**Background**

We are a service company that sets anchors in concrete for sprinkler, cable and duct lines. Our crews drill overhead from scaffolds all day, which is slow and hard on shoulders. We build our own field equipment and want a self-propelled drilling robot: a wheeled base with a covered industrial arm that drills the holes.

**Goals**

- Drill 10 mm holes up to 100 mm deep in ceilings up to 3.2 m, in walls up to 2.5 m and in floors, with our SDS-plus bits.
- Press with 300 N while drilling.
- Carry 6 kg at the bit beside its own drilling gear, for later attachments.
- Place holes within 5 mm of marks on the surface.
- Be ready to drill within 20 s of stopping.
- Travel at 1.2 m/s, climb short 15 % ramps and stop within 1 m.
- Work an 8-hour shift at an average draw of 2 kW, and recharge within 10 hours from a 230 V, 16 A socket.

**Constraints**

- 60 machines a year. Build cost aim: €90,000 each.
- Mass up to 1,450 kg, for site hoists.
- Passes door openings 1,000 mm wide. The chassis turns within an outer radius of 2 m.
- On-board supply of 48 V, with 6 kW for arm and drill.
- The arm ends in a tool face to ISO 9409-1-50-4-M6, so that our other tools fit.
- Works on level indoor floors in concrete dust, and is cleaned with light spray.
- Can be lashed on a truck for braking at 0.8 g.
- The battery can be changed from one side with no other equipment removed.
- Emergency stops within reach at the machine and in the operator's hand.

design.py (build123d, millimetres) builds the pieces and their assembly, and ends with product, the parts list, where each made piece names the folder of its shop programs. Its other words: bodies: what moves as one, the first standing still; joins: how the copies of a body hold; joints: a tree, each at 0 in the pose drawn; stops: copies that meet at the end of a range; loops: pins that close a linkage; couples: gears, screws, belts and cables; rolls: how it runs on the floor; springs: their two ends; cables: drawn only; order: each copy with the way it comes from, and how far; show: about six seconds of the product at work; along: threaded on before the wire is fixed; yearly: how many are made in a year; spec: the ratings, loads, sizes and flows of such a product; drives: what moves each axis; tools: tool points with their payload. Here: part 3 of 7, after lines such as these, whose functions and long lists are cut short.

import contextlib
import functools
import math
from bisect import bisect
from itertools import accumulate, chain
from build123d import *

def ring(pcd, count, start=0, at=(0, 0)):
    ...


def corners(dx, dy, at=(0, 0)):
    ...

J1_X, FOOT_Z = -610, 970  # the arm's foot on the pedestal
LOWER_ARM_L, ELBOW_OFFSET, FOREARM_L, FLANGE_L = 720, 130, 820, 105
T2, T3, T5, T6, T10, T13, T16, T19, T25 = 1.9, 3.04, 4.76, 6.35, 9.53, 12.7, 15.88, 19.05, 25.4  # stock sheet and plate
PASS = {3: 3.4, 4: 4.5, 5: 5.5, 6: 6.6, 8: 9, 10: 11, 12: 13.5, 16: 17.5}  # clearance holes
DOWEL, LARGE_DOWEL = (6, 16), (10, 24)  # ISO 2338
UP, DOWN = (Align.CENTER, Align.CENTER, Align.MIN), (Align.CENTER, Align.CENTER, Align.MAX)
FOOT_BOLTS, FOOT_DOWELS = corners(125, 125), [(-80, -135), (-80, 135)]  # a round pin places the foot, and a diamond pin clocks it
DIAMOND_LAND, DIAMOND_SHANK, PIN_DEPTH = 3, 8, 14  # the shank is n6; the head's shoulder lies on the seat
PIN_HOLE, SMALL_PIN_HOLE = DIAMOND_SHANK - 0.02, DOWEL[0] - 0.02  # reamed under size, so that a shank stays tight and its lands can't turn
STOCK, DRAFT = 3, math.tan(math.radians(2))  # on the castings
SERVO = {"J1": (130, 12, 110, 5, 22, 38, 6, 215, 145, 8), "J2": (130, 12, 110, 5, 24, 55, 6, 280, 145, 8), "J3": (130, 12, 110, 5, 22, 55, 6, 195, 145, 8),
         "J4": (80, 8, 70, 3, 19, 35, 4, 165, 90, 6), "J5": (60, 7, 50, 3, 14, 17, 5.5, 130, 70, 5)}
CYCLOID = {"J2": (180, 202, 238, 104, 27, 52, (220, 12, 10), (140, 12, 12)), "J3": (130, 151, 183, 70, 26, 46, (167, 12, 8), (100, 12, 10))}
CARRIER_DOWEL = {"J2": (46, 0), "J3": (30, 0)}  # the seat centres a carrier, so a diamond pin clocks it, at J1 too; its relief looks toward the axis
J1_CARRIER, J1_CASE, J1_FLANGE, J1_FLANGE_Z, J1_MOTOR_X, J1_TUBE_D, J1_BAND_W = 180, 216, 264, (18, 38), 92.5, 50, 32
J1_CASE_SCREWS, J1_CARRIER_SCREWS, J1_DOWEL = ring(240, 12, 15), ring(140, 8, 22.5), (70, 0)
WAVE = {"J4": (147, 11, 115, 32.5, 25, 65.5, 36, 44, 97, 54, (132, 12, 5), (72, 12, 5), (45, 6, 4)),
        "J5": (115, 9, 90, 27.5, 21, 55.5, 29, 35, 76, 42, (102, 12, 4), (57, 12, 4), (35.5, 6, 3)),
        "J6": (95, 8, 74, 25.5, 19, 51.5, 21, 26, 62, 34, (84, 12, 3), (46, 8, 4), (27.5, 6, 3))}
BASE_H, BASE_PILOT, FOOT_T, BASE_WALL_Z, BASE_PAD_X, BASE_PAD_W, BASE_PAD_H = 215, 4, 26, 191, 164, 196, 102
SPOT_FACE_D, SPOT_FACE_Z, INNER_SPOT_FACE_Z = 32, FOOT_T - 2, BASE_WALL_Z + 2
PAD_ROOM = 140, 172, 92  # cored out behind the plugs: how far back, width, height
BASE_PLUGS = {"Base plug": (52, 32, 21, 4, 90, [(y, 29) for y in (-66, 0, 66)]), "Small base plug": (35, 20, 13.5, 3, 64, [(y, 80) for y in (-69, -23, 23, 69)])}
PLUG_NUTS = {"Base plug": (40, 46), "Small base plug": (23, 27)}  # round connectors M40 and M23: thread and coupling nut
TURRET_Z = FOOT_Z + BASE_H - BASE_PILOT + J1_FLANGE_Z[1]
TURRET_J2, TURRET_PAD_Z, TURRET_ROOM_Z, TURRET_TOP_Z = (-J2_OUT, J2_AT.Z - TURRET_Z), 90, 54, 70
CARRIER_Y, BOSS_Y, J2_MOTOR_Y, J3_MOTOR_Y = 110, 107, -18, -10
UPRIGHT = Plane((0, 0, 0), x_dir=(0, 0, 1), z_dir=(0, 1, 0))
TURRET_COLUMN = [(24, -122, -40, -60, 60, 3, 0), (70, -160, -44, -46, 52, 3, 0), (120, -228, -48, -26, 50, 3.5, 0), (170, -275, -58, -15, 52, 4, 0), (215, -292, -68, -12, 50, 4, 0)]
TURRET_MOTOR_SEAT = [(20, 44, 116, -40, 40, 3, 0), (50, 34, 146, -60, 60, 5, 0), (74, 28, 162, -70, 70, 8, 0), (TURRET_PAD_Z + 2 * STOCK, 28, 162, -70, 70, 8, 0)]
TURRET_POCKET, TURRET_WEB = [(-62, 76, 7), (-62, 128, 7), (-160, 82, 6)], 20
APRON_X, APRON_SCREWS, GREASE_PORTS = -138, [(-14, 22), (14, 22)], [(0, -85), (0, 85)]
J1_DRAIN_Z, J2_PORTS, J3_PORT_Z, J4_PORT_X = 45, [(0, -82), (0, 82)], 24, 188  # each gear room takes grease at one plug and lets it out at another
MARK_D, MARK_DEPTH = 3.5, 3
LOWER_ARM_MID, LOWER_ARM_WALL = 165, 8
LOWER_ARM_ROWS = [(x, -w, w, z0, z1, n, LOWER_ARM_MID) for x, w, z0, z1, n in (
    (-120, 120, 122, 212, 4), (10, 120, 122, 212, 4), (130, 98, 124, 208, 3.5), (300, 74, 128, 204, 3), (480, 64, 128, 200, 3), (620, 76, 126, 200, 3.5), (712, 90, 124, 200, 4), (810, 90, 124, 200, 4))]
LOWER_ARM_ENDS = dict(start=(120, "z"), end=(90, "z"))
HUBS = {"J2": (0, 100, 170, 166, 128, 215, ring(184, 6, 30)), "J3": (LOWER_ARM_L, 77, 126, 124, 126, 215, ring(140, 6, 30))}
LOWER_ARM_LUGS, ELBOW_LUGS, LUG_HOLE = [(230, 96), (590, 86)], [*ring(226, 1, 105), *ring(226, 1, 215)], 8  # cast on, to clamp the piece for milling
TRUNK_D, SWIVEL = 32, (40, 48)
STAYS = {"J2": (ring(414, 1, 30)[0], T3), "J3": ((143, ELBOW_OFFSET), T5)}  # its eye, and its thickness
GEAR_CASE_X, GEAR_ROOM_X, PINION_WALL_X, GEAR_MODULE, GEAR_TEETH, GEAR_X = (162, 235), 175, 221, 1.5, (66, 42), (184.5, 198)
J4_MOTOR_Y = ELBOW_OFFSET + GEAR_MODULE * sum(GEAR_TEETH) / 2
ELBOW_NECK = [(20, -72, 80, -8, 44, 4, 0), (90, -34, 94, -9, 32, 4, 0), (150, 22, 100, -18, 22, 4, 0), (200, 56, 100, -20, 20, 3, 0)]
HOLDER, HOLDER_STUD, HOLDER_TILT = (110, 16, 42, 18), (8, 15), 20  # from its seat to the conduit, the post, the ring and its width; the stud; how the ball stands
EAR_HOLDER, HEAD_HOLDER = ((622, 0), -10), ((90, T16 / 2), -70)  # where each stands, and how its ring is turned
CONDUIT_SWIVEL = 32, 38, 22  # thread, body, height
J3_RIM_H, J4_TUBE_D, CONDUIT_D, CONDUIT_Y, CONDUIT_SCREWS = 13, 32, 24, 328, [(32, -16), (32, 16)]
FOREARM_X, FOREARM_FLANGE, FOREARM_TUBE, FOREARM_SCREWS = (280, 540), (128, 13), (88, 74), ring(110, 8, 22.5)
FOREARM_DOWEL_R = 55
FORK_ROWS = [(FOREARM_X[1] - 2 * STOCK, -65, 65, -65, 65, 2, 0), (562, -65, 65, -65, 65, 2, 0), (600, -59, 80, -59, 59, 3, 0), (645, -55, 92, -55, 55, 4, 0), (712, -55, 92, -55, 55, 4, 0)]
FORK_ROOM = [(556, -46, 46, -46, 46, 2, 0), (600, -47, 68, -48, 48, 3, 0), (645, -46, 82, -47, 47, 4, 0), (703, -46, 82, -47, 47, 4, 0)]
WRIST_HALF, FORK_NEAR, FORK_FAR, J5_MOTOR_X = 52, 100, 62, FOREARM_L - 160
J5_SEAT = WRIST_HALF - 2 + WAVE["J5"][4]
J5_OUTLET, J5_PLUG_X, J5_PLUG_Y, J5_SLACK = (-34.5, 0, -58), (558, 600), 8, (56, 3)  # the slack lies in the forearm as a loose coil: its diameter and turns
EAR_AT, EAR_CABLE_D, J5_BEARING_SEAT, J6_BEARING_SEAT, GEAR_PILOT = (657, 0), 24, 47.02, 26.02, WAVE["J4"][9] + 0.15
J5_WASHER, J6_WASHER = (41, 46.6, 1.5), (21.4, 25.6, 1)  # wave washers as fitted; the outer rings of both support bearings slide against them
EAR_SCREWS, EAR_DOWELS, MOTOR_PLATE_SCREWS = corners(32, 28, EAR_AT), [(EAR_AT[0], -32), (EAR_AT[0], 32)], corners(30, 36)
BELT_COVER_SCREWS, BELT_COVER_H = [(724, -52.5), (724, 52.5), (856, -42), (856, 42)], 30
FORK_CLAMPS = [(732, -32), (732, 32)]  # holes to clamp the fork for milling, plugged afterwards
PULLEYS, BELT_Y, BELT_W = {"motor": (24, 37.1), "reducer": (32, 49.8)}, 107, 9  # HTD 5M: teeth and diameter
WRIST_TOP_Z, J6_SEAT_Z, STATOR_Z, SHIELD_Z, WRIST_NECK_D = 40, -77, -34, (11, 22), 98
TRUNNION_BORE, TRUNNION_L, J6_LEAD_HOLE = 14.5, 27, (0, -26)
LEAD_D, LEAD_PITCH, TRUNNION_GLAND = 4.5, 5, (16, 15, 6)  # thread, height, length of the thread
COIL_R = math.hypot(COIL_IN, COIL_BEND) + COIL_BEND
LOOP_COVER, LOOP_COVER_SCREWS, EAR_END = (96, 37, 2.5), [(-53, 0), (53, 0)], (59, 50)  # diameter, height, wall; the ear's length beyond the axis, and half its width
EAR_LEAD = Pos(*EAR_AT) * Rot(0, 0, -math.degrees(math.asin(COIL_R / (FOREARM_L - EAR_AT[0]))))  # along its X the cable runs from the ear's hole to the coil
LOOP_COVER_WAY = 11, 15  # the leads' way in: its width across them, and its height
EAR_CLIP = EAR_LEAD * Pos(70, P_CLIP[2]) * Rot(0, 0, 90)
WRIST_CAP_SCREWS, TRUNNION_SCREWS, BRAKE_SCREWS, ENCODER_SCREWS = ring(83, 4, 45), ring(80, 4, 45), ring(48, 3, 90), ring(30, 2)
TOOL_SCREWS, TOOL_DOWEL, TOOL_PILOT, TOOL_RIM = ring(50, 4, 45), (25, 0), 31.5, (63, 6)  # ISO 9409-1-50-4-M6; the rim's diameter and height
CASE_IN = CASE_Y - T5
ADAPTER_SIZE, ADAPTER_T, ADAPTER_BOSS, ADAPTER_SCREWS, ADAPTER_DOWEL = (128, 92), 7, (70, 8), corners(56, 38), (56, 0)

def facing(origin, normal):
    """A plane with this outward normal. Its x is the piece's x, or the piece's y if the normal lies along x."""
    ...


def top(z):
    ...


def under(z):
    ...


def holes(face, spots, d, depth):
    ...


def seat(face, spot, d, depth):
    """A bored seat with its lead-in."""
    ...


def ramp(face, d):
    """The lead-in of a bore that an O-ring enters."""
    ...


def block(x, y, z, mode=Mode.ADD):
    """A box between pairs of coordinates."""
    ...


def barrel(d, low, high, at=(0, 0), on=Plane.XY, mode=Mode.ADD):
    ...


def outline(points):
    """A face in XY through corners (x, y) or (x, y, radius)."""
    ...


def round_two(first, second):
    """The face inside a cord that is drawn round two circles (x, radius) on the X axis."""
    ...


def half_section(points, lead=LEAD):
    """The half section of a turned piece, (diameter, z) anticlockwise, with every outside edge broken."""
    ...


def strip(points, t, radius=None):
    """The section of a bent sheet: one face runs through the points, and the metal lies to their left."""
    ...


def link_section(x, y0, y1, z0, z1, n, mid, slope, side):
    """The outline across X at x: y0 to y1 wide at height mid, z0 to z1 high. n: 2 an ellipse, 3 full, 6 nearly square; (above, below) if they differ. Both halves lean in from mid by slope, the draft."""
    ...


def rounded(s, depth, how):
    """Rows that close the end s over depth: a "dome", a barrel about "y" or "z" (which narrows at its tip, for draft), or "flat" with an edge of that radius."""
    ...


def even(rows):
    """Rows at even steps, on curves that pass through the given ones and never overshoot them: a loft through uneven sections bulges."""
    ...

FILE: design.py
def laid(rows, wall, start, end, past):
    rows = [(*r[:5], r[5] if len(r) > 5 else 2.5, r[6] if len(r) > 6 else (r[3] + r[4]) / 2) for r in rows]
    if wall:
        slope = lambda k, i: (rows[min(k + 1, len(rows) - 1)][i] - rows[max(k - 1, 0)][i]) / (rows[min(k + 1, len(rows) - 1)][0] - rows[max(k - 1, 0)][0])
        rows = [(r[0], *(r[i] + wall * math.hypot(1, slope(k, i)) * (1 if i % 2 else -1) for i in range(1, 5)), *r[5:]) for k, r in enumerate(rows)]
    for way, how in ((1, start), (-1, end)):
        first, rest = (rows[0], rows[1:]) if way > 0 else (rows[-1], rows[-2::-1])
        first = (first[0] + way * (wall if how else -past * bool(wall)), *first[1:])
        rows = ((rounded(first, way * max(how[0] - wall, 1), how[1]) if how else [first]) + rest)[::way]
    return even(rows)


def body(rows, wall=0.0, start=None, end=None, side=0, past=1.0, draft=1.5, at=Plane.XY):
    """A smooth solid along X through rows (x, y0, y1, z0, z1, n, mid); n and mid may be left off; mid = z0 (a flat bottom) is for solid bodies with square or dome ends only.
    start, end: (depth, "dome", "y", "z" or "flat") closes that end inside the first or last x, round or with an edge radius, and the next row lies further in than depth; None cuts it square and leaves it open.
    With wall: the room inside, which runs past an open end. side: 1 or -1 gives only what lies above or below mid; a room then reaches 1 past it, so that a half shell is the one less the other. at: where X, Y and Z lie."""
    rows = [(*r[:6], r[6] - side * bool(wall)) for r in laid(rows, wall, start, end, past)]
    near = [(rows[max(k - 1, 0)], rows[min(k + 1, len(rows) - 1)]) for k in range(len(rows))]
    steep = [min(math.hypot(1, max(abs(b[1] - a[1]), abs(b[2] - a[2])) / (b[0] - a[0])), 4) for a, b in near]
    return Solid.make_loft([at * link_section(*r, math.tan(math.radians(draft)) * s, side) for r, s in zip(rows, steep)])


# ---------------------------------------------------------------- bought drives
def servo_screws(axis):
    return ring(SERVO[axis][8], 4, 45)


def servo_plug(axis):
    """Where the motor's cables leave it."""
    return 0, SERVO[axis][0] / 2 + 18, -0.62 * SERVO[axis][7]


def make_servo_case(axis):
    """Stator, bearings and brake; the flange's face lies on z = 0."""
    a, thick, spigot, high, shaft, _, _, length, pcd, screw = SERVO[axis]
    with BuildPart() as case:
        with BuildSketch():
            Rectangle(a, a)
            Circle(0.655 * a, mode=Mode.INTERSECT)
        extrude(amount=-0.82 * length)
        holes(top(-thick), servo_screws(axis), 2.3 * screw, length)
        with Locations((0, 0, -thick)), PolarLocations(pcd / 2 + 1.15 * screw, 4, 45):
            Box(2.3 * screw, 5 * screw, length, align=DOWN, mode=Mode.SUBTRACT)
        holes(top(0), servo_screws(axis), PASS[screw], thick)
        barrel(spigot, 0, high)
        barrel(0.58 * a, -0.52 * length, -thick - 6, mode=Mode.SUBTRACT)
        barrel(0.7 * a, -0.72 * length, -0.66 * length, mode=Mode.SUBTRACT)
        barrel(shaft + 6.1, -length, high, mode=Mode.SUBTRACT)
        if axis != "J5":
            for x in (-0.17 * a, 0.17 * a):
                barrel(0.2 * a, -a / 2, -servo_plug(axis)[1], (x, servo_plug(axis)[2]), Plane.XZ)
        else:  # a flying lead leaves this low outlet along the motor, on the side that looks up the forearm
            block((-a / 2 - 9, -a / 2), (-7, 7), (J5_OUTLET[2], J5_OUTLET[2] + 20))
    return case.part


def make_servo_encoder(axis):
    a, length = SERVO[axis][0], SERVO[axis][7]
    with BuildPart() as cap:
        revolve(half_section([(0, -length), (0.62 * a, -length), (0.72 * a, 5 - length), (0.74 * a, -0.82 * length), (0.45 * a, -0.82 * length), (0.45 * a, -0.92 * length), (0, -0.92 * length)], 0), Axis.Z)
    return cap.part


def key_size(shaft):
    """Width of a DIN 6885 key, and how far it stands out."""
    return {14: (5, 2), 19: (6, 2.5), 22: (6, 2.5), 24: (8, 3)}[shaft]


def keyed_bore(shaft, low, high):
    wide, out = key_size(shaft)
    barrel(shaft, low, high, mode=Mode.SUBTRACT)
    block((0, shaft / 2 + out + 0.3), (-wide / 2, wide / 2), (low, high), Mode.SUBTRACT)


def make_servo_rotor(axis):
    """Shaft with its key, magnets, brake disc and code disc."""
    a, thick, _, _, shaft, out, shoulder, length, _, _ = SERVO[axis]
    wide, key = key_size(shaft)
    with BuildPart() as rotor:
        barrel(shaft + 6, -0.9 * length, shoulder)
        barrel(shaft - 0.02, shoulder, out)
        barrel(0.58 * a - 2, 2 - 0.52 * length, -thick - 8)
        barrel(0.7 * a - 2, 0.2 - 0.72 * length, -0.66 * length - 0.2)
        barrel(0.42 * a, -0.9 * length, 2 - 0.9 * length)
        block((0, shaft / 2 + key), (0.01 - wide / 2, wide / 2 - 0.01), (shoulder + 1, out - 1))
        holes(top(out), [(0, 0)], 5, 12)
    return rotor.part


def make_j1_carrier():
    with BuildPart() as carrier:
        revolve(half_section([(58, 0), (J1_CARRIER, 0), (J1_CARRIER, 72), (58, 72)]), Axis.Z)
        holes(under(0), J1_CARRIER_SCREWS, 12, 24)
        holes(under(0), [J1_DOWEL], LARGE_DOWEL[0], LARGE_DOWEL[1] / 2)
    return carrier.part


def make_j1_case():
    low, high = J1_FLANGE_Z
    with BuildPart() as case:
        revolve(half_section([(J1_CARRIER + 0.1, 8), (J1_CASE, 8), (J1_CASE, low), (J1_FLANGE, low), (J1_FLANGE, high), (J1_CASE, high), (J1_CASE, high + 6), (J1_CASE - 4.8, high + 6),
                              (J1_CASE - 4.8, high + 10), (J1_CASE, high + 10), (J1_CASE, 74), (J1_CARRIER + 0.1, 74)]), Axis.Z)
        holes(top(high), J1_CASE_SCREWS, PASS[10], high - low)
    return case.part


def make_case_seal(case):
    """An O-ring of 3 mm cord in the 2.4 mm groove of a reducer's case; the bore squeezes it by a fifth."""
    with BuildPart() as seal:
        with BuildSketch(Plane.XZ), Locations((case / 2 - 0.9, 0)):
            Circle(1.5)
        revolve(axis=Axis.Z)
    return seal.part


def make_j1_centre_gear():
    with BuildPart() as gear:
        revolve(half_section([(53, 30), (57.9, 30), (57.9, 72.1), (80, 72.1), (80, 76), (160, 76), (160, 88), (53, 88)]), Axis.Z)
    return gear.part


def make_input_gear(axis, reach):
    """The reducer's pinion, keyed on the motor's shaft; z = 0 is the motor's flange."""
    shaft, out, shoulder = SERVO[axis][4:7]
    with BuildPart() as gear:
        revolve(half_section([(0, shoulder), (shaft + 14, shoulder), (shaft + 14, out + 1), (24, out + 1), (24, reach), (0, reach)]), Axis.Z)
        keyed_bore(shaft, shoulder, out)
        holes(top(reach), [(0, 0)], PASS[5], reach - out)
        holes(top(reach), [(0, 0)], 10, reach - out - 6)
    return gear.part


def make_cycloid_case(axis):
    """The output face lies on z = 0, the reducer below it."""
    carrier, case, flange, length, top_z, seat_z, (pcd, count, screw), _ = CYCLOID[axis]
    with BuildPart() as ring_gear:
        revolve(half_section([(carrier + 0.1, -length), (case, -length), (case, -seat_z - 10), (case - 4.8, -seat_z - 10), (case - 4.8, -seat_z - 6), (case, -seat_z - 6), (case, -seat_z),
                              (flange, -seat_z), (flange, -top_z), (case, -top_z), (case, -8), (carrier + 0.1, -8)]), Axis.Z)
        holes(top(-top_z), ring(pcd, count, 15), PASS[screw], seat_z - top_z)
    return ring_gear.part


def carrier_screws(axis, at=(0, 0)):
    return ring(*CYCLOID[axis][7][:2], 15, at)


def make_cycloid_carrier(axis):
    carrier, _, _, length, _, _, _, (_, _, screw) = CYCLOID[axis]
    with BuildPart() as output:
        revolve(half_section([(41, 2 - length), (carrier, 2 - length), (carrier, 0), (0, 0), (0, -30), (24.2, -30), (24.2, -58), (41, -58)]), Axis.Z)
        holes(top(0), carrier_screws(axis), screw, 2 * screw)
        holes(top(0), [CARRIER_DOWEL[axis]], LARGE_DOWEL[0], LARGE_DOWEL[1] / 2)
    return output.part


def wave_screws(axis, which):
    pcd, count, _ = WAVE[axis][10 + ("flange", "output", "input").index(which)]
    return ring(pcd, count, 22.5 if count == 8 else 0)


def make_wave_housing(axis):
    """The flange seats on z = 0, and the output looks up."""
    flange, thick, barrel_d, depth, high, _, _, shaft, output = WAVE[axis][:9]
    with BuildPart() as housing:
        revolve(half_section([(shaft + 0.9, -depth), (barrel_d, -depth), (barrel_d, 0), (flange, 0), (flange, thick), (barrel_d, thick), (barrel_d, high - 3),
                              (output + 0.2, high - 3), (output + 0.2, 2), (shaft + 0.9, 2)]), Axis.Z)
        holes(top(thick), wave_screws(axis, "flange"), WAVE[axis][10][2] + 0.5, thick)
    return housing.part


def make_wave_output(axis):
    high, shaft, output, screw = WAVE[axis][4], WAVE[axis][7], WAVE[axis][8], WAVE[axis][11][2]
    with BuildPart() as disc:
        revolve(half_section([(shaft + 0.2, 2.1), (output, 2.1), (output, high), (shaft + 0.2, high)]), Axis.Z)
        holes(top(high), wave_screws(axis, "output"), screw, 1.5 * screw)
    return disc.part


def wave_input_z(axis):
    return WAVE[axis][4] + 1 - WAVE[axis][5]


def make_wave_input(axis):
    _, _, _, depth, high, _, bore, shaft, _, end = WAVE[axis][:10]
    low = wave_input_z(axis)
    with BuildPart() as generator:
        revolve(half_section([(bore, low), (end, low), (end, -depth - 0.4), (shaft, -depth - 0.4), (shaft, high - 0.5), (bore, high - 0.5)], 0), Axis.Z)
        holes(under(low), wave_screws(axis, "input"), WAVE[axis][12][2], 1.5 * WAVE[axis][12][2])
    return generator.part


def plug_screws(name):
    _, _, half, _, _, places = BASE_PLUGS[name]
    return [at for place in places for at in corners(half, half, place)]


def make_base_plug(name):
    (flange, hole, half, screw, length, _), (barrel_d, nut) = BASE_PLUGS[name], PLUG_NUTS[name]
    with BuildPart() as plug:
        with BuildSketch():
            RectangleRounded(flange, flange, screw)
        extrude(amount=4)
        holes(top(4), corners(half, half), PASS[screw], 4)
        revolve(half_section([(0, -14), (hole - 0.2, -14), (hole - 0.2, 4), (barrel_d, 4), (barrel_d, 20), (nut, 20), (nut, 0.6 * length), (barrel_d, 0.6 * length + 3),
                              (barrel_d, 0.85 * length), (0.8 * barrel_d, length), (0, length)]), Axis.Z)
        holes(under(-14), [(0, 0)], hole - 5, 30)
    return plug.part


# ---------------------------------------------------------------- castings: each is its outside less its room, then machined
def boss(radius, middle, low, high, at=(0, 0), on=Plane.XY):
    """A round boss that is widest at the mould's parting, and has this radius at its low end."""
    widest = radius + (middle - low) * DRAFT
    revolve(on * (Pos(*at) * half_section([(0, low), (2 * radius, low), (2 * widest, middle), (2 * (widest - (high - middle) * DRAFT), high), (0, high)], 0)),
            Axis(on.from_local_coords((*at, 0)), on.z_dir))


def draft_off(face, half, slope=DRAFT):
    """Cuts a face that stands square to the parting to a shallow gable. The parting runs along the plane's x."""
    gable = outline([(-half, 0), (0, half * slope), (half, 0), (half, 10), (-half, 10)])
    extrude(face * (Plane.YZ * gable), 1.5 * half, both=True, mode=Mode.SUBTRACT)


def lying_barrel(d, low, high, y):
    """A barrel along X in the parting, with draft on both ends."""
    with BuildPart() as piece:
        barrel(d, low - 4, high + 4, (y, 0), Plane.YZ)
        for x, s in ((low, -1), (high, 1)):
            draft_off(facing((x, y, 0), (s, 0, 0)), d / 2 + 1)
    return piece.part

def machine(work):
    """Cuts the faces (spot, diameter, stock) and the seats (spot, diameter, depth) of each side."""
    for face, flats, seats in work.values():
        for spot, d, stock in flats:
            holes(face.offset(stock), [spot], d, stock)
        for spot, d, depth in seats:
            seat(face, spot, d, depth)


# Witness marks. Those of each joint stand in line with the arm facing forward, the lower arm upright, the forearm level and the wrist straight.
MARKS = {"Arm base": [facing((0, -141, 205), (0, -1, 0))], "Turret": [facing((0, -132, 12), (0, -1, 0)), facing((TURRET_J2[0] - 130.5, 50, TURRET_J2[1]), (-1, 0, 0))],
         "Lower arm": [facing((0, -HUBS["J2"][1] - 1, 114), (0, -1, 0)), facing((LOWER_ARM_L + HUBS["J3"][1] + 1, 0, 114), (1, 0, 0))],
         "Elbow housing": [facing((0, 99.5, 70), (0, 1, 0)), facing((GEAR_CASE_X[1] - 6, ELBOW_OFFSET, -76), (0, 0, -1))], "J4 flange": [facing((0, -FOREARM_FLANGE[0] / 2, 8), (0, -1, 0))],
         "Fork ear": [facing((FOREARM_L, EAR_END[1], 5), (0, 1, 0))], "Wrist body": [facing((-50, 36, 0), (-1, 0, 0)), facing((-WRIST_NECK_D / 2, 0, J6_SEAT_Z + 6), (-1, 0, 0))],
         "Tool flange": [facing((-36, 0, 0.5), (-1, 0, 0))]}
# Grease ports that stand on no milled face: where each is, and its depth.
PORTS = {"Turret": [(facing((0, -124, J1_DRAIN_Z), (0, -1, 0)), 18)],
         "Elbow housing": [port for s in (-1, 1) for port in ((facing((0, s * 101, J3_PORT_Z), (0, s, 0)), 38), (facing((J4_PORT_X, ELBOW_OFFSET, s * 76), (0, 0, s)), 23))]}


def marks_and_ports(name):
    for face in MARKS[name]:
        holes(face, [(0, 0)], MARK_D, MARK_DEPTH)
    for face, depth in PORTS.get(name, ()):
        holes(face, [(0, 0)], 8, depth)


BASE_PAD, PAD_DEPTH = facing((BASE_PAD_X, 0, 0), (1, 0, 0)), BASE_PAD_X - PAD_ROOM[0] + 4
BASE_WORK = {"foot": (under(0), [((0, 0), 440, 5)], []), "plugs": (BASE_PAD, [((0, 50), 230, 5)], [(at, BASE_PLUGS["Base plug"][1], PAD_DEPTH) for at in BASE_PLUGS["Base plug"][5]]),
             "top": (top(BASE_H), [((0, 0), 290, 5)], [((0, 0), J1_CARRIER, BASE_PILOT), ((0, 0), J1_TUBE_D, BASE_H - BASE_WALL_Z + 1)])}


@functools.cache
def base_outside():
    with BuildPart() as base:
        with BuildSketch(top(-STOCK)):
            RectangleRounded(322, 322, 46)
        extrude(amount=FOOT_T + STOCK, taper=2)
        revolve(Plane.XZ * outline([(0, FOOT_T), (158, FOOT_T), (151, FOOT_T + 7), (148, 120, 300), (141, 180, 100), (140, BASE_H + STOCK), (0, BASE_H + STOCK)]), Axis.Z)
        with BuildSketch(top(-STOCK)), Locations((BASE_PAD_X - 32, 0)):
            RectangleRounded(72, BASE_PAD_W + 4, 5)
        extrude(amount=BASE_PAD_H + STOCK, taper=1.5)
    return base.part


def base_room(prints=1):
    with BuildPart() as room:
        revolve(Plane.XZ * outline([(0, -STOCK - prints), (138 - prints * DRAFT, -STOCK - prints), (138, -STOCK), (135, 120, 300), (126, BASE_WALL_Z, 16), (0, BASE_WALL_Z)]), Axis.Z)
        back, wide, high = PAD_ROOM
        with BuildSketch(top(-STOCK - prints)), Locations((back - 30, 0)):
            RectangleRounded(60, wide, 4)
        extrude(amount=high + STOCK + prints)
        fillet([edge for edge in room.edges().filter_by_position(Axis.Z, high - 0.1, high + 0.1) if edge.geom_type == GeomType.LINE and edge.center().X > back - 1], 3)
    return room.part


def make_arm_base():
    with BuildPart() as base:
        add(base_outside())
        add(base_room(), mode=Mode.SUBTRACT)
        machine(BASE_WORK)
        holes(top(FOOT_T), FOOT_BOLTS, PASS[16], FOOT_T)
        holes(top(BASE_H - BASE_PILOT), J1_CARRIER_SCREWS, PASS[12], 24)
        holes(top(FOOT_T + 1), FOOT_BOLTS, SPOT_FACE_D, FOOT_T + 1 - SPOT_FACE_Z)
        holes(under(BASE_WALL_Z), J1_CARRIER_SCREWS, SPOT_FACE_D, INNER_SPOT_FACE_Z - BASE_WALL_Z)
        holes(under(0), FOOT_DOWELS, LARGE_DOWEL[0], 12)
        holes(top(BASE_H - BASE_PILOT), [J1_DOWEL], PIN_HOLE, PIN_DEPTH + 0.5)
        holes(BASE_PAD, BASE_PLUGS["Small base plug"][5], BASE_PLUGS["Small base plug"][1], PAD_DEPTH)
        for name, (_, _, _, screw, _, _) in BASE_PLUGS.items():
            holes(BASE_PAD, plug_screws(name), screw, 3 * screw)
        marks_and_ports("Arm base")
    return base.part


def make_j1_tube():
    length = TURRET_Z + TURRET_TOP_Z + 4 - FOOT_Z - BASE_WALL_Z
    with BuildPart() as tube:
        revolve(half_section([(44.45, -3), (56, -3), (56, 0), (J1_TUBE_D + 0.08, 0), (J1_TUBE_D + 0.08, 20), (J1_TUBE_D, 21), (J1_TUBE_D, length), (44.45, length)], 0.8), Axis.Z)
    return tube.part


J2_SEAT = Plane((TURRET_J2[0], CARRIER_Y - CYCLOID["J2"][5], TURRET_J2[1]), x_dir=(1, 0, 0), z_dir=(0, 1, 0))
J2_PAD = facing((TURRET_J2[0], J2_MOTOR_Y, TURRET_J2[1]), (0, -1, 0))
J1_PAD = Plane((J1_MOTOR_X, 0, TURRET_PAD_Z), x_dir=(-1, 0, 0), z_dir=(0, 0, 1))
TURRET_WORK = {"underside": (under(0), [((0, 0), 280, 9)], [((0, 0), J1_CASE, TURRET_ROOM_Z), ((0, 0), 65, TURRET_ROOM_Z + 8), ((0, 0), 54, TURRET_TOP_Z + 5)]),
               "J1 motor": (J1_PAD, [((0, 0), 200, 7)], [((0, 0), SERVO["J1"][2], 6), ((0, 0), 45, 44)]),
               "J2 reducer": (J2_SEAT, [((0, 0), 270, 9)], [((0, 0), CYCLOID["J2"][1], 54)]),
               "J2 motor": (J2_PAD, [((0, 0), 180, 12)], [((0, 0), SERVO["J2"][2], 6), ((0, 0), 50, 28)])}


@functools.cache
def turret_outside():
    with BuildPart() as turret:
        revolve(Plane.XZ * outline([(0, -2 * STOCK), (132, -2 * STOCK), (132, 26, 6), (124, 34, 8), (122, TURRET_TOP_Z + 1, 14), (0, TURRET_TOP_Z + 1)]), Axis.Z)
        draft_off(under(-STOCK), 133, 0.6 * DRAFT)
        draft_off(top(TURRET_TOP_Z - 4.5), 124)
        add(body(TURRET_MOTOR_SEAT, at=UPRIGHT))
        draft_off(J1_PAD.offset(STOCK), 72)
        add(body(TURRET_COLUMN, at=UPRIGHT))
        for s in (-1, 1):
            extrude(Plane.XZ.offset(-s * TURRET_WEB / 2) * outline(TURRET_POCKET), 60, dir=(0, s, 0), taper=-3, mode=Mode.SUBTRACT)
        boss(131, 0, J2_MOTOR_Y - STOCK, J2_SEAT.origin.Y + STOCK, TURRET_J2[::-1], UPRIGHT)
        block((APRON_X, -110), (-28, 28), (6, 38))
        revolve(J2_SEAT * half_section([(0, -51), (190, -51), (197, STOCK + 9), (0, STOCK + 9)], 0), Axis(J2_SEAT.origin, J2_SEAT.z_dir), mode=Mode.SUBTRACT)
    return turret.part


def turret_room():
    with BuildPart() as room:
        barrel(J1_CASE - 2 * STOCK, -10, TURRET_ROOM_Z - STOCK)
    return room.part


def make_turret():
    with BuildPart() as turret:
        add(turret_outside())
        add(turret_room(), mode=Mode.SUBTRACT)
        machine(TURRET_WORK)
        ramp(under(0), J1_CASE)
        ramp(J2_SEAT, CYCLOID["J2"][1])
        holes(under(0), J1_CASE_SCREWS, 10, 21)
        holes(J1_PAD, servo_screws("J1"), 8, 18)
        holes(top(TURRET_TOP_Z), GREASE_PORTS, 8, 20)
        holes(J2_SEAT, ring(*CYCLOID["J2"][6][:2], 15), 10, 22)
        holes(J2_PAD, servo_screws("J2"), 8, 18)
        holes(J2_PAD, J2_PORTS, 8, 23)
        marks_and_ports("Turret")
        holes(facing((APRON_X, 0, 0), (-1, 0, 0)), [(y, -z) for y, z in APRON_SCREWS], 8, 19)
    return turret.part


def make_turret_apron():
    """Shows under the jacket's hem, and keeps the cloth off the base as the turret turns."""
    with BuildPart() as apron:
        extrude(Plane.XZ.offset(-85) * strip([(-196, -120), (-246, -42), (APRON_X, -6), (APRON_X, 38)], T6, 8), 120, dir=(0, -1, 0))
        holes(Plane.YZ.offset(APRON_X), APRON_SCREWS, PASS[8], T6)
    return apron.part


def stay_screws(axis):
    return ring(*CYCLOID[axis][6][:2], 15)[:2]


def make_stay(axis):
    """Lies on the flange of a reducer's case, under two of its screws."""
    (eye, thick), case, screw = STAYS[axis], CYCLOID[axis][1], CYCLOID[axis][6][2]
    with BuildPart() as stay:
        with BuildSketch():
            for at in stay_screws(axis):
                way = Vector(eye) - Vector(at)
                add(Plane(at, x_dir=way, z_dir=(0, 0, 1)) * round_two((0, 1.4 * screw), (way.length, TRUNK_D / 2 + 11)))
            add(outline([*stay_screws(axis), eye]))
            Circle(case / 2 + 0.5, mode=Mode.SUBTRACT)
        extrude(amount=thick)
        holes(top(thick), stay_screws(axis), PASS[screw], thick)
        holes(top(thick), [eye], TRUNK_D + 4, thick)
    return stay.part


LOWER_ARM_WORK = {}
for hub, (x, radius, mouth, floor_d, floor_z, cover_z, _) in HUBS.items():
    LOWER_ARM_WORK[f"{hub} boss"] = (facing((x, 0, BOSS_Y), (0, 0, -1)), [((0, 0), 2 * radius + 6, 5)], [((0, 0), CYCLOID[hub][0], CARRIER_Y - BOSS_Y)])
    LOWER_ARM_WORK[f"{hub} cover"] = (facing((x, 0, cover_z), (0, 0, 1)), [((0, 0), 2 * radius + 6, 5)], [((0, 0), floor_d, cover_z - floor_z)])


@functools.cache
def lower_arm_outside():
    with BuildPart() as arm:
        add(body(LOWER_ARM_ROWS, **LOWER_ARM_ENDS))
        for x, radius, _, _, _, cover_z, _ in HUBS.values():
            boss(radius, LOWER_ARM_MID, BOSS_Y - STOCK, cover_z + STOCK, (x, 0))
        for x, y in LOWER_ARM_LUGS:
            with BuildSketch(top(LOWER_ARM_MID)), Locations((x, 0)):
                SlotCenterToCenter(2 * y, 24, rotation=90)
            extrude(amount=7, both=True, taper=2)
    return arm.part


@functools.cache
def lower_arm_room(prints=1):
    with BuildPart() as room:
        add(body(LOWER_ARM_ROWS, LOWER_ARM_WALL, **LOWER_ARM_ENDS))
        for x, _, mouth, _, floor_z, cover_z, _ in HUBS.values():
            barrel(mouth, floor_z + 1.5, cover_z + STOCK + prints, (x, 0))
    return room.part


def make_lower_arm():
    with BuildPart() as arm:
        add(lower_arm_outside())
        add(lower_arm_room(), mode=Mode.SUBTRACT)
        machine(LOWER_ARM_WORK)
        for hub, (x, _, _, _, floor_z, cover_z, cover_screws) in HUBS.items():
            holes(top(floor_z), carrier_screws(hub, (x, 0)), PASS[CYCLOID[hub][7][2]], floor_z - CARRIER_Y)
            holes(facing((x, 0, floor_z), (0, 0, 1)), [CARRIER_DOWEL[hub]], PIN_HOLE, floor_z - CARRIER_Y)
            holes(facing((x, 0, cover_z), (0, 0, 1)), cover_screws, 5, 12)
        holes(top(LOWER_ARM_MID + 7), [(x, s * y) for x, y in LOWER_ARM_LUGS for s in (-1, 1)], LUG_HOLE, 14)
        marks_and_ports("Lower arm")
    return arm.part


def make_hub_cover(hub):
    with BuildPart() as cover:
        barrel(2 * HUBS[hub][1], 0, T3)
        holes(top(T3), HUBS[hub][6], PASS[5], T3)
        holes(top(T3), [(0, 0)], SWIVEL[0] + 0.4, T3)
    return cover.part


J3_SEAT, J3_PAD = top(CARRIER_Y - CYCLOID["J3"][5]), under(J3_MOTOR_Y)
J3_RIM = J3_SEAT.offset(J3_RIM_H)  # guards the reducer's flange
J4_SEAT = facing((GEAR_CASE_X[1], ELBOW_OFFSET, 0), (1, 0, 0))
J4_PAD = facing((GEAR_CASE_X[0], J4_MOTOR_Y, 0), (-1, 0, 0))
PINION_WALL = facing((PINION_WALL_X, J4_MOTOR_Y, 0), (1, 0, 0))
ELBOW_WORK = {"J3 reducer": (J3_RIM, [((0, 0), 208, 5)], [((0, 0), CYCLOID["J3"][2] + 3, J3_RIM_H), ((0, 0), CYCLOID["J3"][1], J3_RIM_H + 26)]),
              "J3 motor": (J3_PAD, [((0, 0), 180, 22)], [((0, 0), SERVO["J3"][2], 22)]),  # right through, so that one set-up cuts it and the reducer's seat
              "J4 reducer": (J4_SEAT, [((0, 0), 162, 8)], [((0, 0), WAVE["J4"][2], 34), ((0, 0), 47, GEAR_CASE_X[1] - GEAR_ROOM_X + 7), ((0, 0), 37, 77)]),
              "bracket": (PINION_WALL, [((56, 0), 80, 4)], []),
              "J4 motor": (J4_PAD, [((0, 0), 124, 7)], [((0, 0), SERVO["J4"][2], 15)])}


@functools.cache
def elbow_outside():
    with BuildPart() as elbow:
        boss(101, 0, J3_MOTOR_Y - STOCK, J3_RIM.origin.Z + STOCK)
        add(body(ELBOW_NECK))
        add(lying_barrel(152, GEAR_CASE_X[0] + STOCK, GEAR_CASE_X[1] + STOCK, ELBOW_OFFSET))
        add(lying_barrel(116, GEAR_CASE_X[0] - STOCK, PINION_WALL_X + 1, J4_MOTOR_Y))
        with BuildSketch():
            for x, y in ELBOW_LUGS:
                SlotCenterPoint((0.8 * x, 0.8 * y), (x, y), 24)
        extrude(amount=7, both=True, taper=2)
        revolve(half_section([(0, 8), (126, 8), (130, 41), (143, 41), (146, 85), (0, 85)], 0), Axis.Z, mode=Mode.SUBTRACT)
    return elbow.part


def elbow_room(prints=8):
    with BuildPart() as room:
        barrel(WAVE["J4"][2] - 2 * STOCK, GEAR_ROOM_X, GEAR_CASE_X[1] + prints, (ELBOW_OFFSET, 0), Plane.YZ)
        barrel(80, GEAR_ROOM_X, PINION_WALL_X - 13, (J4_MOTOR_Y, 0), Plane.YZ)
        barrel(SERVO["J4"][2] - 2 * STOCK, GEAR_CASE_X[0] - prints, GEAR_ROOM_X, (J4_MOTOR_Y, 0), Plane.YZ)
    return room.part


def make_elbow():
    with BuildPart() as elbow:
        add(elbow_outside())
        add(elbow_room(), mode=Mode.SUBTRACT)
        machine(ELBOW_WORK)
        ramp(J3_SEAT, CYCLOID["J3"][1])
        marks_and_ports("Elbow housing")
        holes(J3_SEAT, ring(*CYCLOID["J3"][6][:2], 15), 8, 20)
        holes(J3_PAD, servo_screws("J3"), 8, 18)
        holes(top(7), ELBOW_LUGS, LUG_HOLE, 14)
        holes(J4_SEAT, wave_screws("J4", "flange"), 5, 13)
        holes(J4_PAD, servo_screws("J4"), 6, 15)
        holes(PINION_WALL, [(x + 16, y) for x, y in CONDUIT_SCREWS], 6, 14)
    return elbow.part


def make_conduit_bracket():
    high = CONDUIT_Y - J4_MOTOR_Y - 16
    with BuildPart() as bracket:
        extrude(outline([(16, -28, 6), (high + 24, -24, 20), (high + 24, 24, 20), (16, 28, 6)]), T5)
        holes(top(T5), CONDUIT_SCREWS, PASS[6], T5)
        holes(top(T5), [(high, 0)], CONDUIT_SWIVEL[0] + 0.4, T5)
    return bracket.part


def make_conduit_holder():
    """Its post stands on z = 0, and its ring looks along X."""
    high, post, outside, wide = HOLDER
    with BuildPart() as holder:
        revolve(half_section([(0, -HOLDER_STUD[1]), (HOLDER_STUD[0], -HOLDER_STUD[1]), (HOLDER_STUD[0], 0), (post, 0), (post, high), (0, high)]), Axis.Z)
        for s in (-1, 1):  # for a spanner
            block((-post, post), (s * 6.5, s * post), (high - 50, high - 38), Mode.SUBTRACT)
        barrel(outside, -wide / 2, wide / 2, (0, high), Plane.YZ)
        with Locations(Pos(0, 0, high) * Rot(0, 90 - HOLDER_TILT, 0)):
            Sphere(outside / 2 - 3)
            Cylinder(CONDUIT_D / 2, 2 * outside, mode=Mode.SUBTRACT)
    return holder.part


def gear_outline(teeth, backlash=0.1):
    """Involute teeth of 20 degrees, the first on +x."""
    pitch = GEAR_MODULE * teeth / 2
    base, root, tip, rolled = pitch * math.cos(math.radians(20)), pitch - 1.25 * GEAR_MODULE, pitch + GEAR_MODULE, lambda a: math.tan(a) - a
    half = lambda r: (math.pi * GEAR_MODULE / 2 - backlash / 2) / (2 * pitch) + rolled(math.radians(20)) - rolled(math.acos(min(base / r, 1)))
    spot, edges = lambda r, a: (r * math.cos(a), r * math.sin(a)), []
    for a in (2 * math.pi * k / teeth for k in range(teeth)):
        rise, fall = ([spot(r, a + s * half(r)) for r in (root, pitch, tip)] for s in (-1, 1))
        edges += [Edge.make_three_point_arc(*rise), Edge.make_line(rise[2], fall[2]), Edge.make_three_point_arc(*fall[::-1]),
                  Edge.make_line(fall[0], spot(root, a + 2 * math.pi / teeth - half(root)))]
    return Face(Wire(edges))


def make_j4_gear():
    """z = 0 lies against the reducer's input end."""
    low = GEAR_CASE_X[1] + wave_input_z("J4")
    with BuildPart() as gear:
        extrude(top(GEAR_X[0] - low) * gear_outline(GEAR_TEETH[0]), GEAR_X[1] - GEAR_X[0], dir=(0, 0, 1))
        seat(top(GEAR_X[1] - low), (0, 0), GEAR_PILOT, GEAR_X[1] - low)
        Hole(WAVE["J4"][6] / 2, 40)
        holes(top(0), wave_screws("J4", "input"), PASS[4], 20)
    return gear.part


def make_j4_pinion():
    """z = 0 is the motor's flange."""
    low, high = (x - GEAR_CASE_X[0] for x in GEAR_X)
    with BuildPart() as pinion:
        extrude(top(low) * gear_outline(GEAR_TEETH[1]), high - low, dir=(0, 0, 1))
        barrel(36, SERVO["J4"][6], low)
        keyed_bore(SERVO["J4"][4], 0, high)
    return pinion.part


def make_j4_flange():
    """z = 0 lies on the reducer's output."""
    thick = FOREARM_X[0] - GEAR_CASE_X[1] - WAVE["J4"][4]
    with BuildPart() as flange:
        revolve(half_section([(J4_TUBE_D, 0), (WAVE["J4"][8], 0), (WAVE["J4"][8], -2.5), (FOREARM_FLANGE[0], -2.5), (FOREARM_FLANGE[0], thick), (86, thick), (86, thick - 9.5),
                              (J4_TUBE_D, thick - 9.5)]), Axis.Z)
        holes(top(thick - 9.5), wave_screws("J4", "output"), PASS[5], thick)
        holes(top(thick), FOREARM_SCREWS, 6, thick + 2.5)
        holes(top(thick), [(FOREARM_DOWEL_R, 0)], SMALL_PIN_HOLE, 10)
        marks_and_ports("J4 flange")
    return flange.part


def make_j4_tube():
    low = GEAR_CASE_X[0] - 3 - GEAR_CASE_X[1] - WAVE["J4"][4]
    with BuildPart() as tube:
        revolve(half_section([(25.4, low), (J4_TUBE_D, low), (J4_TUBE_D, -1), (J4_TUBE_D + 0.08, 0), (J4_TUBE_D + 0.08, 10.5), (37, 10.5), (37, 13.5), (25.4, 13.5)], 0.8), Axis.Z)
    return tube.part


def forearm_casting():
    length, (flange, thick) = FOREARM_X[1] - FOREARM_X[0], FOREARM_FLANGE
    half = [(FOREARM_TUBE[0] / 2, thick + 4, 6), (flange / 2 + STOCK, thick + 2), (flange / 2 + STOCK, -9), (FOREARM_TUBE[1] / 2, -9)]
    with BuildPart() as tube:
        revolve(Plane.XZ * outline(half + [(p[0], length - p[1], *p[2:]) for p in half[::-1]]), Axis.Z)
        for z, s in ((-STOCK - 3, -1), (length + STOCK + 3, 1)):
            draft_off(Plane((0, 0, z), x_dir=(0, 1, 0), z_dir=(0, 0, s)), 68)
    return tube.part


def make_forearm():
    length, (flange, thick) = FOREARM_X[1] - FOREARM_X[0], FOREARM_FLANGE
    end = [(0, -12), (150, -12), (150, thick + 8), (98, thick + 8), (98, thick), (flange, thick), (flange, 0), (85.95, 0), (85.95, -2.5), (84.95, -3), (0, -3)]
    with BuildPart() as tube:
        add(forearm_casting())
        revolve(half_section(end, 0), Axis.Z, mode=Mode.SUBTRACT)
        revolve(half_section([(d, length - z) for d, z in end], 0), Axis.Z, mode=Mode.SUBTRACT)
        for z in (thick, length):
            holes(top(z), FOREARM_SCREWS, PASS[6], thick)
            holes(top(z), [(0, FOREARM_DOWEL_R)], DOWEL[0], thick)
    return tube.part


def belt_outline(less=0):
    return round_two((J5_MOTOR_X, 59 - less), (FOREARM_L, 63 - less))


FORK_REAR, FORK_NEAR_FACE = facing((FOREARM_X[1], 0, 0), (-1, 0, 0)), facing((0, FORK_NEAR, 0), (0, 1, 0))
FORK_FAR_FACE, FORK_EAR = facing((0, -FORK_FAR, 0), (0, -1, 0)), facing((FOREARM_L, J5_SEAT, 0), (0, -1, 0))
FORK_WORK = {"rear": (FORK_REAR, [((0, 0), 136, 6)], [((0, 0), 86, 4)]),
             "belt side": (FORK_NEAR_FACE, [(((J5_MOTOR_X + FOREARM_L) / 2, 0), 300, 5)], [((J5_MOTOR_X, 0), 84, 34)]),
             "far side": (FORK_FAR_FACE, [(EAR_AT, 130, 6)], []),
             "ear": (FORK_EAR, [((0, 0), 130, 5)], [((0, 0), WAVE["J5"][2], FORK_NEAR - J5_SEAT + 1)])}


@functools.cache
def fork_outside():
    with BuildPart() as pads:
        extrude(Plane.XZ.offset(-FORK_NEAR - 5) * belt_outline(), FORK_NEAR - J5_SEAT + 10, dir=(0, -1, 0))
        extrude(Plane.XZ.offset(40) * outline([(608, -42, 14), (706, -42, 14), (706, 42, 14), (608, 42, 14)]), 30, dir=(0, -1, 0))
        for wide, low, high in ((70, J5_SEAT - 4, FORK_NEAR + 4), (50, -FORK_FAR - 4, -30)):  # draft both ways from the parting
            for y, s in ((low, 1), (high, -1)):
                extrude(Plane.YZ.offset(590) * outline([(y + s * wide * DRAFT, -wide), (y, 0), (y + s * wide * DRAFT, wide), (y - s * 8, wide), (y - s * 8, -wide)]), 300, dir=(1, 0, 0), mode=Mode.SUBTRACT)
    with BuildPart() as fork:
        add(body(FORK_ROWS, end=(12, "flat")))
        draft_off(FORK_REAR.offset(STOCK), 68)
        draft_off(facing((FORK_ROWS[-1][0] - 2.2, 20, 0), (1, 0, 0)), 58)
        add(pads.part)
    return fork.part


@functools.cache
def fork_room(prints=6):
    with BuildPart() as room:
        add(body(FORK_ROOM, end=(8, "flat")))
        barrel(70, FOREARM_X[1] - prints, 570, on=Plane.YZ)
        barrel(78, -FORK_NEAR - prints, -40, (J5_MOTOR_X, 0), Plane.XZ)
    return room.part


def make_wrist_fork():
    with BuildPart() as fork:
        add(fork_outside())
        add(fork_room(), mode=Mode.SUBTRACT)
        machine(FORK_WORK)
        holes(FORK_REAR, FOREARM_SCREWS, 6, 16)
        holes(FORK_REAR, [(0, -FOREARM_DOWEL_R)], SMALL_PIN_HOLE, 10)
        holes(FORK_NEAR_FACE, [(J5_MOTOR_X + x, y) for x, y in MOTOR_PLATE_SCREWS] + BELT_COVER_SCREWS, 4, 12)
        holes(FORK_EAR, wave_screws("J5", "flange"), 4, 11)
        holes(FORK_NEAR_FACE, FORK_CLAMPS, 8, 40)
        holes(FORK_FAR_FACE, EAR_SCREWS, 8, 30)
        holes(FORK_FAR_FACE, EAR_DOWELS, SMALL_PIN_HOLE, 10)
        holes(FORK_FAR_FACE, [EAR_AT], EAR_CABLE_D, 20)
    return fork.part


def make_fork_ear():
    """z = 0 lies on the fork."""
    half = [(FOREARM_L + EAR_END[0], EAR_END[1], 48), (785, EAR_END[1], 60), (740, 44, 60), (608, 44, 14)]
    with BuildPart() as ear:
        extrude(outline(half + [(x, -y, r) for x, y, r in half[::-1]]), T16)
        seat(under(0), (FOREARM_L, 0), J5_BEARING_SEAT, 12 + J5_WASHER[2])
        holes(top(T16), [(FOREARM_L, 0)], 41, T16)
        holes(top(T16), EAR_SCREWS, PASS[8], T16)
        holes(top(T16), EAR_SCREWS, 14, 8.5)
        holes(top(T16), EAR_DOWELS, 6, T16)
        holes(top(T16), [EAR_AT], EAR_CABLE_D, T16)
        holes(top(T16), [(FOREARM_L + x, y) for x, y in LOOP_COVER_SCREWS], 4, T16)
        holes(top(T16), [tuple(EAR_CLIP.position)[:2]], 5, T16)
        holes(top(T16), EAR_HOLDER[:1], HOLDER_STUD[0], T16)
        marks_and_ports("Fork ear")
    return ear.part


def make_loop_cover():
    """It stands on the ear, about the axis of J5."""
    (d, high, wall), (way_w, way_h) = LOOP_COVER, LOOP_COVER_WAY
    jambs = math.asin((COIL_R - way_w / 2) / (d / 2)), math.asin((COIL_R + way_w / 2) / (d / 2 - wall))  # both stand square to the wall
    with BuildPart() as cover:
        with BuildSketch():
            SlotCenterToCenter(2 * LOOP_COVER_SCREWS[1][0], 11)
        extrude(amount=3)
        revolve(Plane.XZ * outline([(0, 0), (d / 2, 0), (d / 2, high, 6), (0, high)]), Axis.Z)
        revolve(Plane.XZ * outline([(0, 0), (d / 2 - wall, 0), (d / 2 - wall, high - wall, 6 - wall), (0, high - wall)]), Axis.Z, mode=Mode.SUBTRACT)
        with BuildSketch(), Locations(Rot(EAR_LEAD.orientation)):
            add(outline([(0, 0), *((-d * math.cos(a), -d * math.sin(a)) for a in jambs)]))
        extrude(amount=way_h, mode=Mode.SUBTRACT)
        holes(top(3), LOOP_COVER_SCREWS, PASS[4], 3)
    return cover.part


def make_dowel(d, length):
    with BuildPart() as pin:
        revolve(half_section([(0, 0), (d, 0), (d, length), (0, length)], 0.1 * d), Axis.Z)
    return pin.part


def make_diamond_pin(d, length, shank_d, depth, land):
    """Its shank is pressed in, so deep. Its head bears on two lands across X, and is relieved along Y."""
    shank = shank_d + 0.02
    with BuildPart() as pin:
        revolve(half_section([(0, 0), (shank - 1, 0), (shank, 1), (shank, depth), (d, depth), (d, length - 1), (d - 2, length), (0, length)], 0), Axis.Z)
        with BuildSketch(top(depth)):
            Circle(d)
            add(outline([(d / 2, -land / 2), (d / 2, land / 2), (0, 0.4 * d), (-d / 2, land / 2), (-d / 2, -land / 2), (0, -0.4 * d)]), mode=Mode.SUBTRACT)
        extrude(amount=length, mode=Mode.SUBTRACT)
    return pin.part


def make_motor_plate():
    with BuildPart() as plate:
        barrel(108, 0, T5)
        holes(top(T5), [(0, 0)], SERVO["J5"][2] + 0.2, T5)
        holes(top(T5), servo_screws("J5"), 5, T5)
        with BuildSketch(), Locations(*MOTOR_PLATE_SCREWS):
            SlotCenterToCenter(3, 4.8)  # to tension the belt
        extrude(amount=T5, mode=Mode.SUBTRACT)
    return plate.part


def pulley_rim(which, low):
    """z = 0 is the belt's inner edge."""
    teeth, d = PULLEYS[which]
    hub, flange = round(d) - 4, round(d) + 6
    revolve(half_section([(0, low), (hub, low), (hub, -1.5), (flange, -1.5), (flange, -0.5), (d, -0.5), (d, BELT_W + 0.5), (flange, BELT_W + 0.5), (flange, BELT_W + 1.5), (0, BELT_W + 1.5)], 0), Axis.Z)
    with Locations((0, 0, -0.5)), PolarLocations(d / 2 - 0.5, teeth):
        Cylinder(1.6, BELT_W + 1, align=UP, mode=Mode.SUBTRACT)


def make_motor_pulley():
    with BuildPart() as pulley:
        pulley_rim("motor", -1.6)
        barrel(60, -3, -1.5, mode=Mode.SUBTRACT)
        keyed_bore(SERVO["J5"][4], -2, 12)
    return pulley.part


def make_reducer_pulley():
    end = J5_SEAT - wave_input_z("J5") - BELT_Y
    with BuildPart() as pulley:
        pulley_rim("reducer", end - 2)
        barrel(WAVE["J5"][9], end - 2, end, mode=Mode.SUBTRACT)
        barrel(43, end + 12, 12, mode=Mode.SUBTRACT)
        Hole(14, 30)
        holes(top(12), wave_screws("J5", "input"), PASS[3], 20)
    return pulley.part


def make_belt():
    half = (FOREARM_L - J5_MOTOR_X) / 2
    with BuildPart() as belt:
        for grow, mode in ((1.75, Mode.ADD), (0, Mode.SUBTRACT)):
            extrude(round_two((-half, PULLEYS["motor"][1] / 2 + grow), (half, PULLEYS["reducer"][1] / 2 + grow)), BELT_W, mode=mode)
    return belt.part


def make_belt_cover():
    with BuildPart() as cover:
        extrude(belt_outline(), BELT_COVER_H)
        fillet(cover.edges().group_by(Axis.Z)[-1], 4)
        with BuildSketch() as room:
            add(belt_outline(3))
            with Locations(*BELT_COVER_SCREWS):
                Circle(6.5, mode=Mode.SUBTRACT)
            fillet([v for v in room.vertices() if min(math.dist((v.X, v.Y), at) for at in BELT_COVER_SCREWS) < 6.6 and not belt_outline(3.5).faces()[0].is_inside(v)], 2)
        extrude(amount=BELT_COVER_H - 3, mode=Mode.SUBTRACT)
        holes(top(BELT_COVER_H), BELT_COVER_SCREWS, PASS[4], BELT_COVER_H)
        holes(top(BELT_COVER_H), BELT_COVER_SCREWS, 8, 3)
    return cover.part


WRIST_NEAR, WRIST_FAR = facing((0, -WRIST_HALF, 0), (0, -1, 0)), facing((0, WRIST_HALF, 0), (0, 1, 0))
WRIST_SHOULDER_Z, J5_HEADS_Y = -46, -39.5
STATOR_SCREWS = [facing((s * 50, 0, STATOR_Z + 9), (s, 0, 0)) for s in (-1, 1)]  # the stator comes out, to give way to the screws of J5
WRIST_WORK = {"top": (top(WRIST_TOP_Z), [], [((0, 0), 70.05, WRIST_TOP_Z - STATOR_Z)]),
              "bottom": (under(J6_SEAT_Z), [], [((0, 0), WAVE["J6"][2], 26.5), ((0, 0), 67.5, STATOR_Z - J6_SEAT_Z + 1)]),
              "near": (WRIST_NEAR, [], [((0, 0), WAVE["J5"][8], 2)]),
              "far": (WRIST_FAR, [], [((0, 0), 68, 30), ((0, 0), 66, WRIST_HALF - J5_HEADS_Y)])}


def wrist_outline():
    return outline([(x, y, 12) for x, y in ((-50, -WRIST_HALF), (50, -WRIST_HALF), (50, WRIST_HALF), (-50, WRIST_HALF))])


def make_wrist_body():
    with BuildPart() as wrist:
        extrude(top(WRIST_SHOULDER_Z) * wrist_outline(), WRIST_TOP_Z - WRIST_SHOULDER_Z, dir=(0, 0, 1))
        barrel(WRIST_NECK_D, J6_SEAT_Z, WRIST_SHOULDER_Z)
        machine(WRIST_WORK)
        holes(top(WRIST_TOP_Z), WRIST_CAP_SCREWS, 4, 12)
        holes(under(J6_SEAT_Z), wave_screws("J6", "flange"), 3, 10)
        holes(WRIST_NEAR.offset(-2), wave_screws("J5", "output"), PASS[4], 11)
        holes(WRIST_FAR, TRUNNION_SCREWS, 4, 11)
        for face in STATOR_SCREWS:
            holes(face, [(0, 0)], 5, 16)
        marks_and_ports("Wrist body")
    return wrist.part


def make_trunnion(threaded=True):
    """z = 0 lies on the wrist body."""
    gap = FORK_FAR - WRIST_HALF
    with BuildPart() as trunnion:
        revolve(half_section([(TRUNNION_BORE, -4), (67.95, -4), (67.95, 0), (90, 0), (90, 4), (30, 4), (30, gap), (25.01, gap), (25.01, TRUNNION_L - 4), (TRUNNION_BORE, TRUNNION_L - 4)]), Axis.Z)
        holes(top(4), TRUNNION_SCREWS, PASS[4], 4)
        if threaded:
            holes(top(TRUNNION_L - 4), [(0, 0)], TRUNNION_GLAND[0], TRUNNION_GLAND[2] + 3)
    return trunnion.part


def make_j6_stator():
    with BuildPart() as stator:
        revolve(half_section([(51, 0), (70, 0), (70, 18), (51, 18)], 0), Axis.Z)
        with Locations((0, 0, 9)), PolarLocations(25.5, 18):
            Box(2.4, 1.2, 18, mode=Mode.SUBTRACT)
    return stator.part


def make_j6_winding():
    with BuildPart() as winding:
        revolve(half_section([(53.6, 0), (66, 0), (66, 5), (53.6, 5)], 1), Axis.Z)
    return winding.part


def make_j6_shaft():
    """z as in the wrist body."""
    low = J6_SEAT_Z - wave_input_z("J6")
    with BuildPart() as shaft:
        revolve(half_section([(0, low), (34, low), (34, low - 2), (44, low - 2), (44, STATOR_Z - 2), (39.97, STATOR_Z - 2), (39.97, low + 31), (14, low + 31), (14, SHIELD_Z[0]), (10.01, SHIELD_Z[0]),
                              (10.01, SHIELD_Z[1] - 0.2), (7.98, SHIELD_Z[1] - 0.2), (7.98, 59), (0, 59)], 0.3), Axis.Z)
        holes(top(low + 31), wave_screws("J6", "input"), PASS[3], 31)
        block((3.2, 5), (-5, 5), (SHIELD_Z[1], 59), Mode.SUBTRACT)  # flat for the brake's hub and the code disc
    return shaft.part

def make_j6_shield():
    low, high = SHIELD_Z
    floor = low + 8 + J6_WASHER[2]
    with BuildPart() as shield:
        revolve(half_section([(J6_BEARING_SEAT, low), (70, low), (70, WRIST_TOP_Z), (94, WRIST_TOP_Z), (94, WRIST_TOP_Z + 5), (64, WRIST_TOP_Z + 5), (64, high), (21, high), (21, floor), (J6_BEARING_SEAT, floor)]), Axis.Z)
        holes(top(WRIST_TOP_Z + 5), WRIST_CAP_SCREWS, PASS[4], 5)
        holes(top(high), BRAKE_SCREWS, 3, high - low)
        holes(top(high), [J6_LEAD_HOLE], 7, high - low)  # leads of brake and encoder
    return shield.part


def make_j6_brake():
    with BuildPart() as brake:
        revolve(half_section([(15, 5.1), (56, 5.1), (56, 29), (15, 29)]), Axis.Z)
        for spot in BRAKE_SCREWS:
            barrel(5.5, 0, 6, spot)
        holes(top(29), BRAKE_SCREWS, 3.2, 29)
        holes(top(29), ENCODER_SCREWS, 3, 6)
    return brake.part


def flat_bore(low, high):
    barrel(8, low, high, mode=Mode.SUBTRACT)
    block((3.22, 4.2), (-2.6, 2.6), (low, high))


def make_j6_brake_disc():
    with BuildPart() as disc:
        barrel(40, 0.05, 5.05)
        barrel(14, 5, 10)
        flat_bore(0.05, 10)
    return disc.part


def make_j6_encoder():
    with BuildPart() as encoder:
        revolve(half_section([(9, 0), (38, 0), (38, 11), (0, 11), (0, 9), (22, 9), (22, 2), (9, 2)], 0), Axis.Z)
        holes(top(11), ENCODER_SCREWS, 3.2, 11)
    return encoder.part


def make_j6_code_disc():
    with BuildPart() as disc:
        barrel(21, 2.1, 7.5)
        flat_bore(2.1, 7.5)
    return disc.part


def make_j6_cap():
    with BuildPart() as cap:
        revolve(half_section([(66, 0), (94, 0), (94, 3), (71, 3), (71, 23), (65, 26), (0, 26), (0, 23.5), (60, 23.5), (66, 20.5)]), Axis.Z)
        holes(top(3), WRIST_CAP_SCREWS, PASS[4], 3)
    return cap.part


def make_tool_flange():
    """z = 0 lies on the reducer's output."""
    thick = FLANGE_L + J6_SEAT_Z - WAVE["J6"][4]
    with BuildPart() as flange:
        revolve(half_section([(0, 0), (WAVE["J6"][8], 0), (WAVE["J6"][8], -2), (72, -2), (72, thick - TOOL_RIM[1]), (TOOL_RIM[0], thick - TOOL_RIM[1]), (TOOL_RIM[0], thick), (TOOL_PILOT, thick), (TOOL_PILOT, thick - 5), (0, thick - 5)]), Axis.Z)
        holes(top(thick), wave_screws("J6", "output"), PASS[4], thick)
        holes(top(thick), wave_screws("J6", "output"), 8, 4.3)
        holes(top(thick), TOOL_SCREWS, 6, thick)
        holes(top(thick), [TOOL_DOWEL], DOWEL[0], thick)
        marks_and_ports("Tool flange")
    return flange.part


# ---------------------------------------------------------------- head
def edge_holes(spots, d, depth, half=CASE_IN):
    """Holes into both ends of a piece that lies between the head's side plates."""
    holes(facing((0, -half, 0), (0, -1, 0)), spots, d, depth)
    holes(facing((0, half, 0), (0, 1, 0)), [(x, -z) for x, z in spots], d, depth)


def adapter_outline():
    return outline([(i * ADAPTER_SIZE[0] / 2, j * ADAPTER_SIZE[1] / 2, 8) for i, j in ((-1, -1), (1, -1), (1, 1), (-1, 1))])


def make_tool_adapter():
    """Its upper face is that of ISO 9409-1-50-4-M6."""
    boss_d, deep = ADAPTER_BOSS[0] - 0.04, ADAPTER_BOSS[1]
    with BuildPart() as adapter:
        extrude(adapter_outline(), ADAPTER_T)
        revolve(half_section([(0, -deep), (boss_d, -deep), (boss_d, 1), (TOOL_PILOT - 0.04, 1), (TOOL_PILOT - 0.04, ADAPTER_T + 4), (0, ADAPTER_T + 4)]), Axis.Z)
        holes(top(ADAPTER_T), TOOL_SCREWS + ADAPTER_SCREWS, PASS[6], ADAPTER_T + deep)
        holes(under(-deep), TOOL_SCREWS, 11, 6.5)
        holes(top(ADAPTER_T), [TOOL_DOWEL], SMALL_PIN_HOLE, ADAPTER_T + deep)
        holes(top(ADAPTER_T), [ADAPTER_DOWEL], DOWEL[0], ADAPTER_T)
    return adapter.part
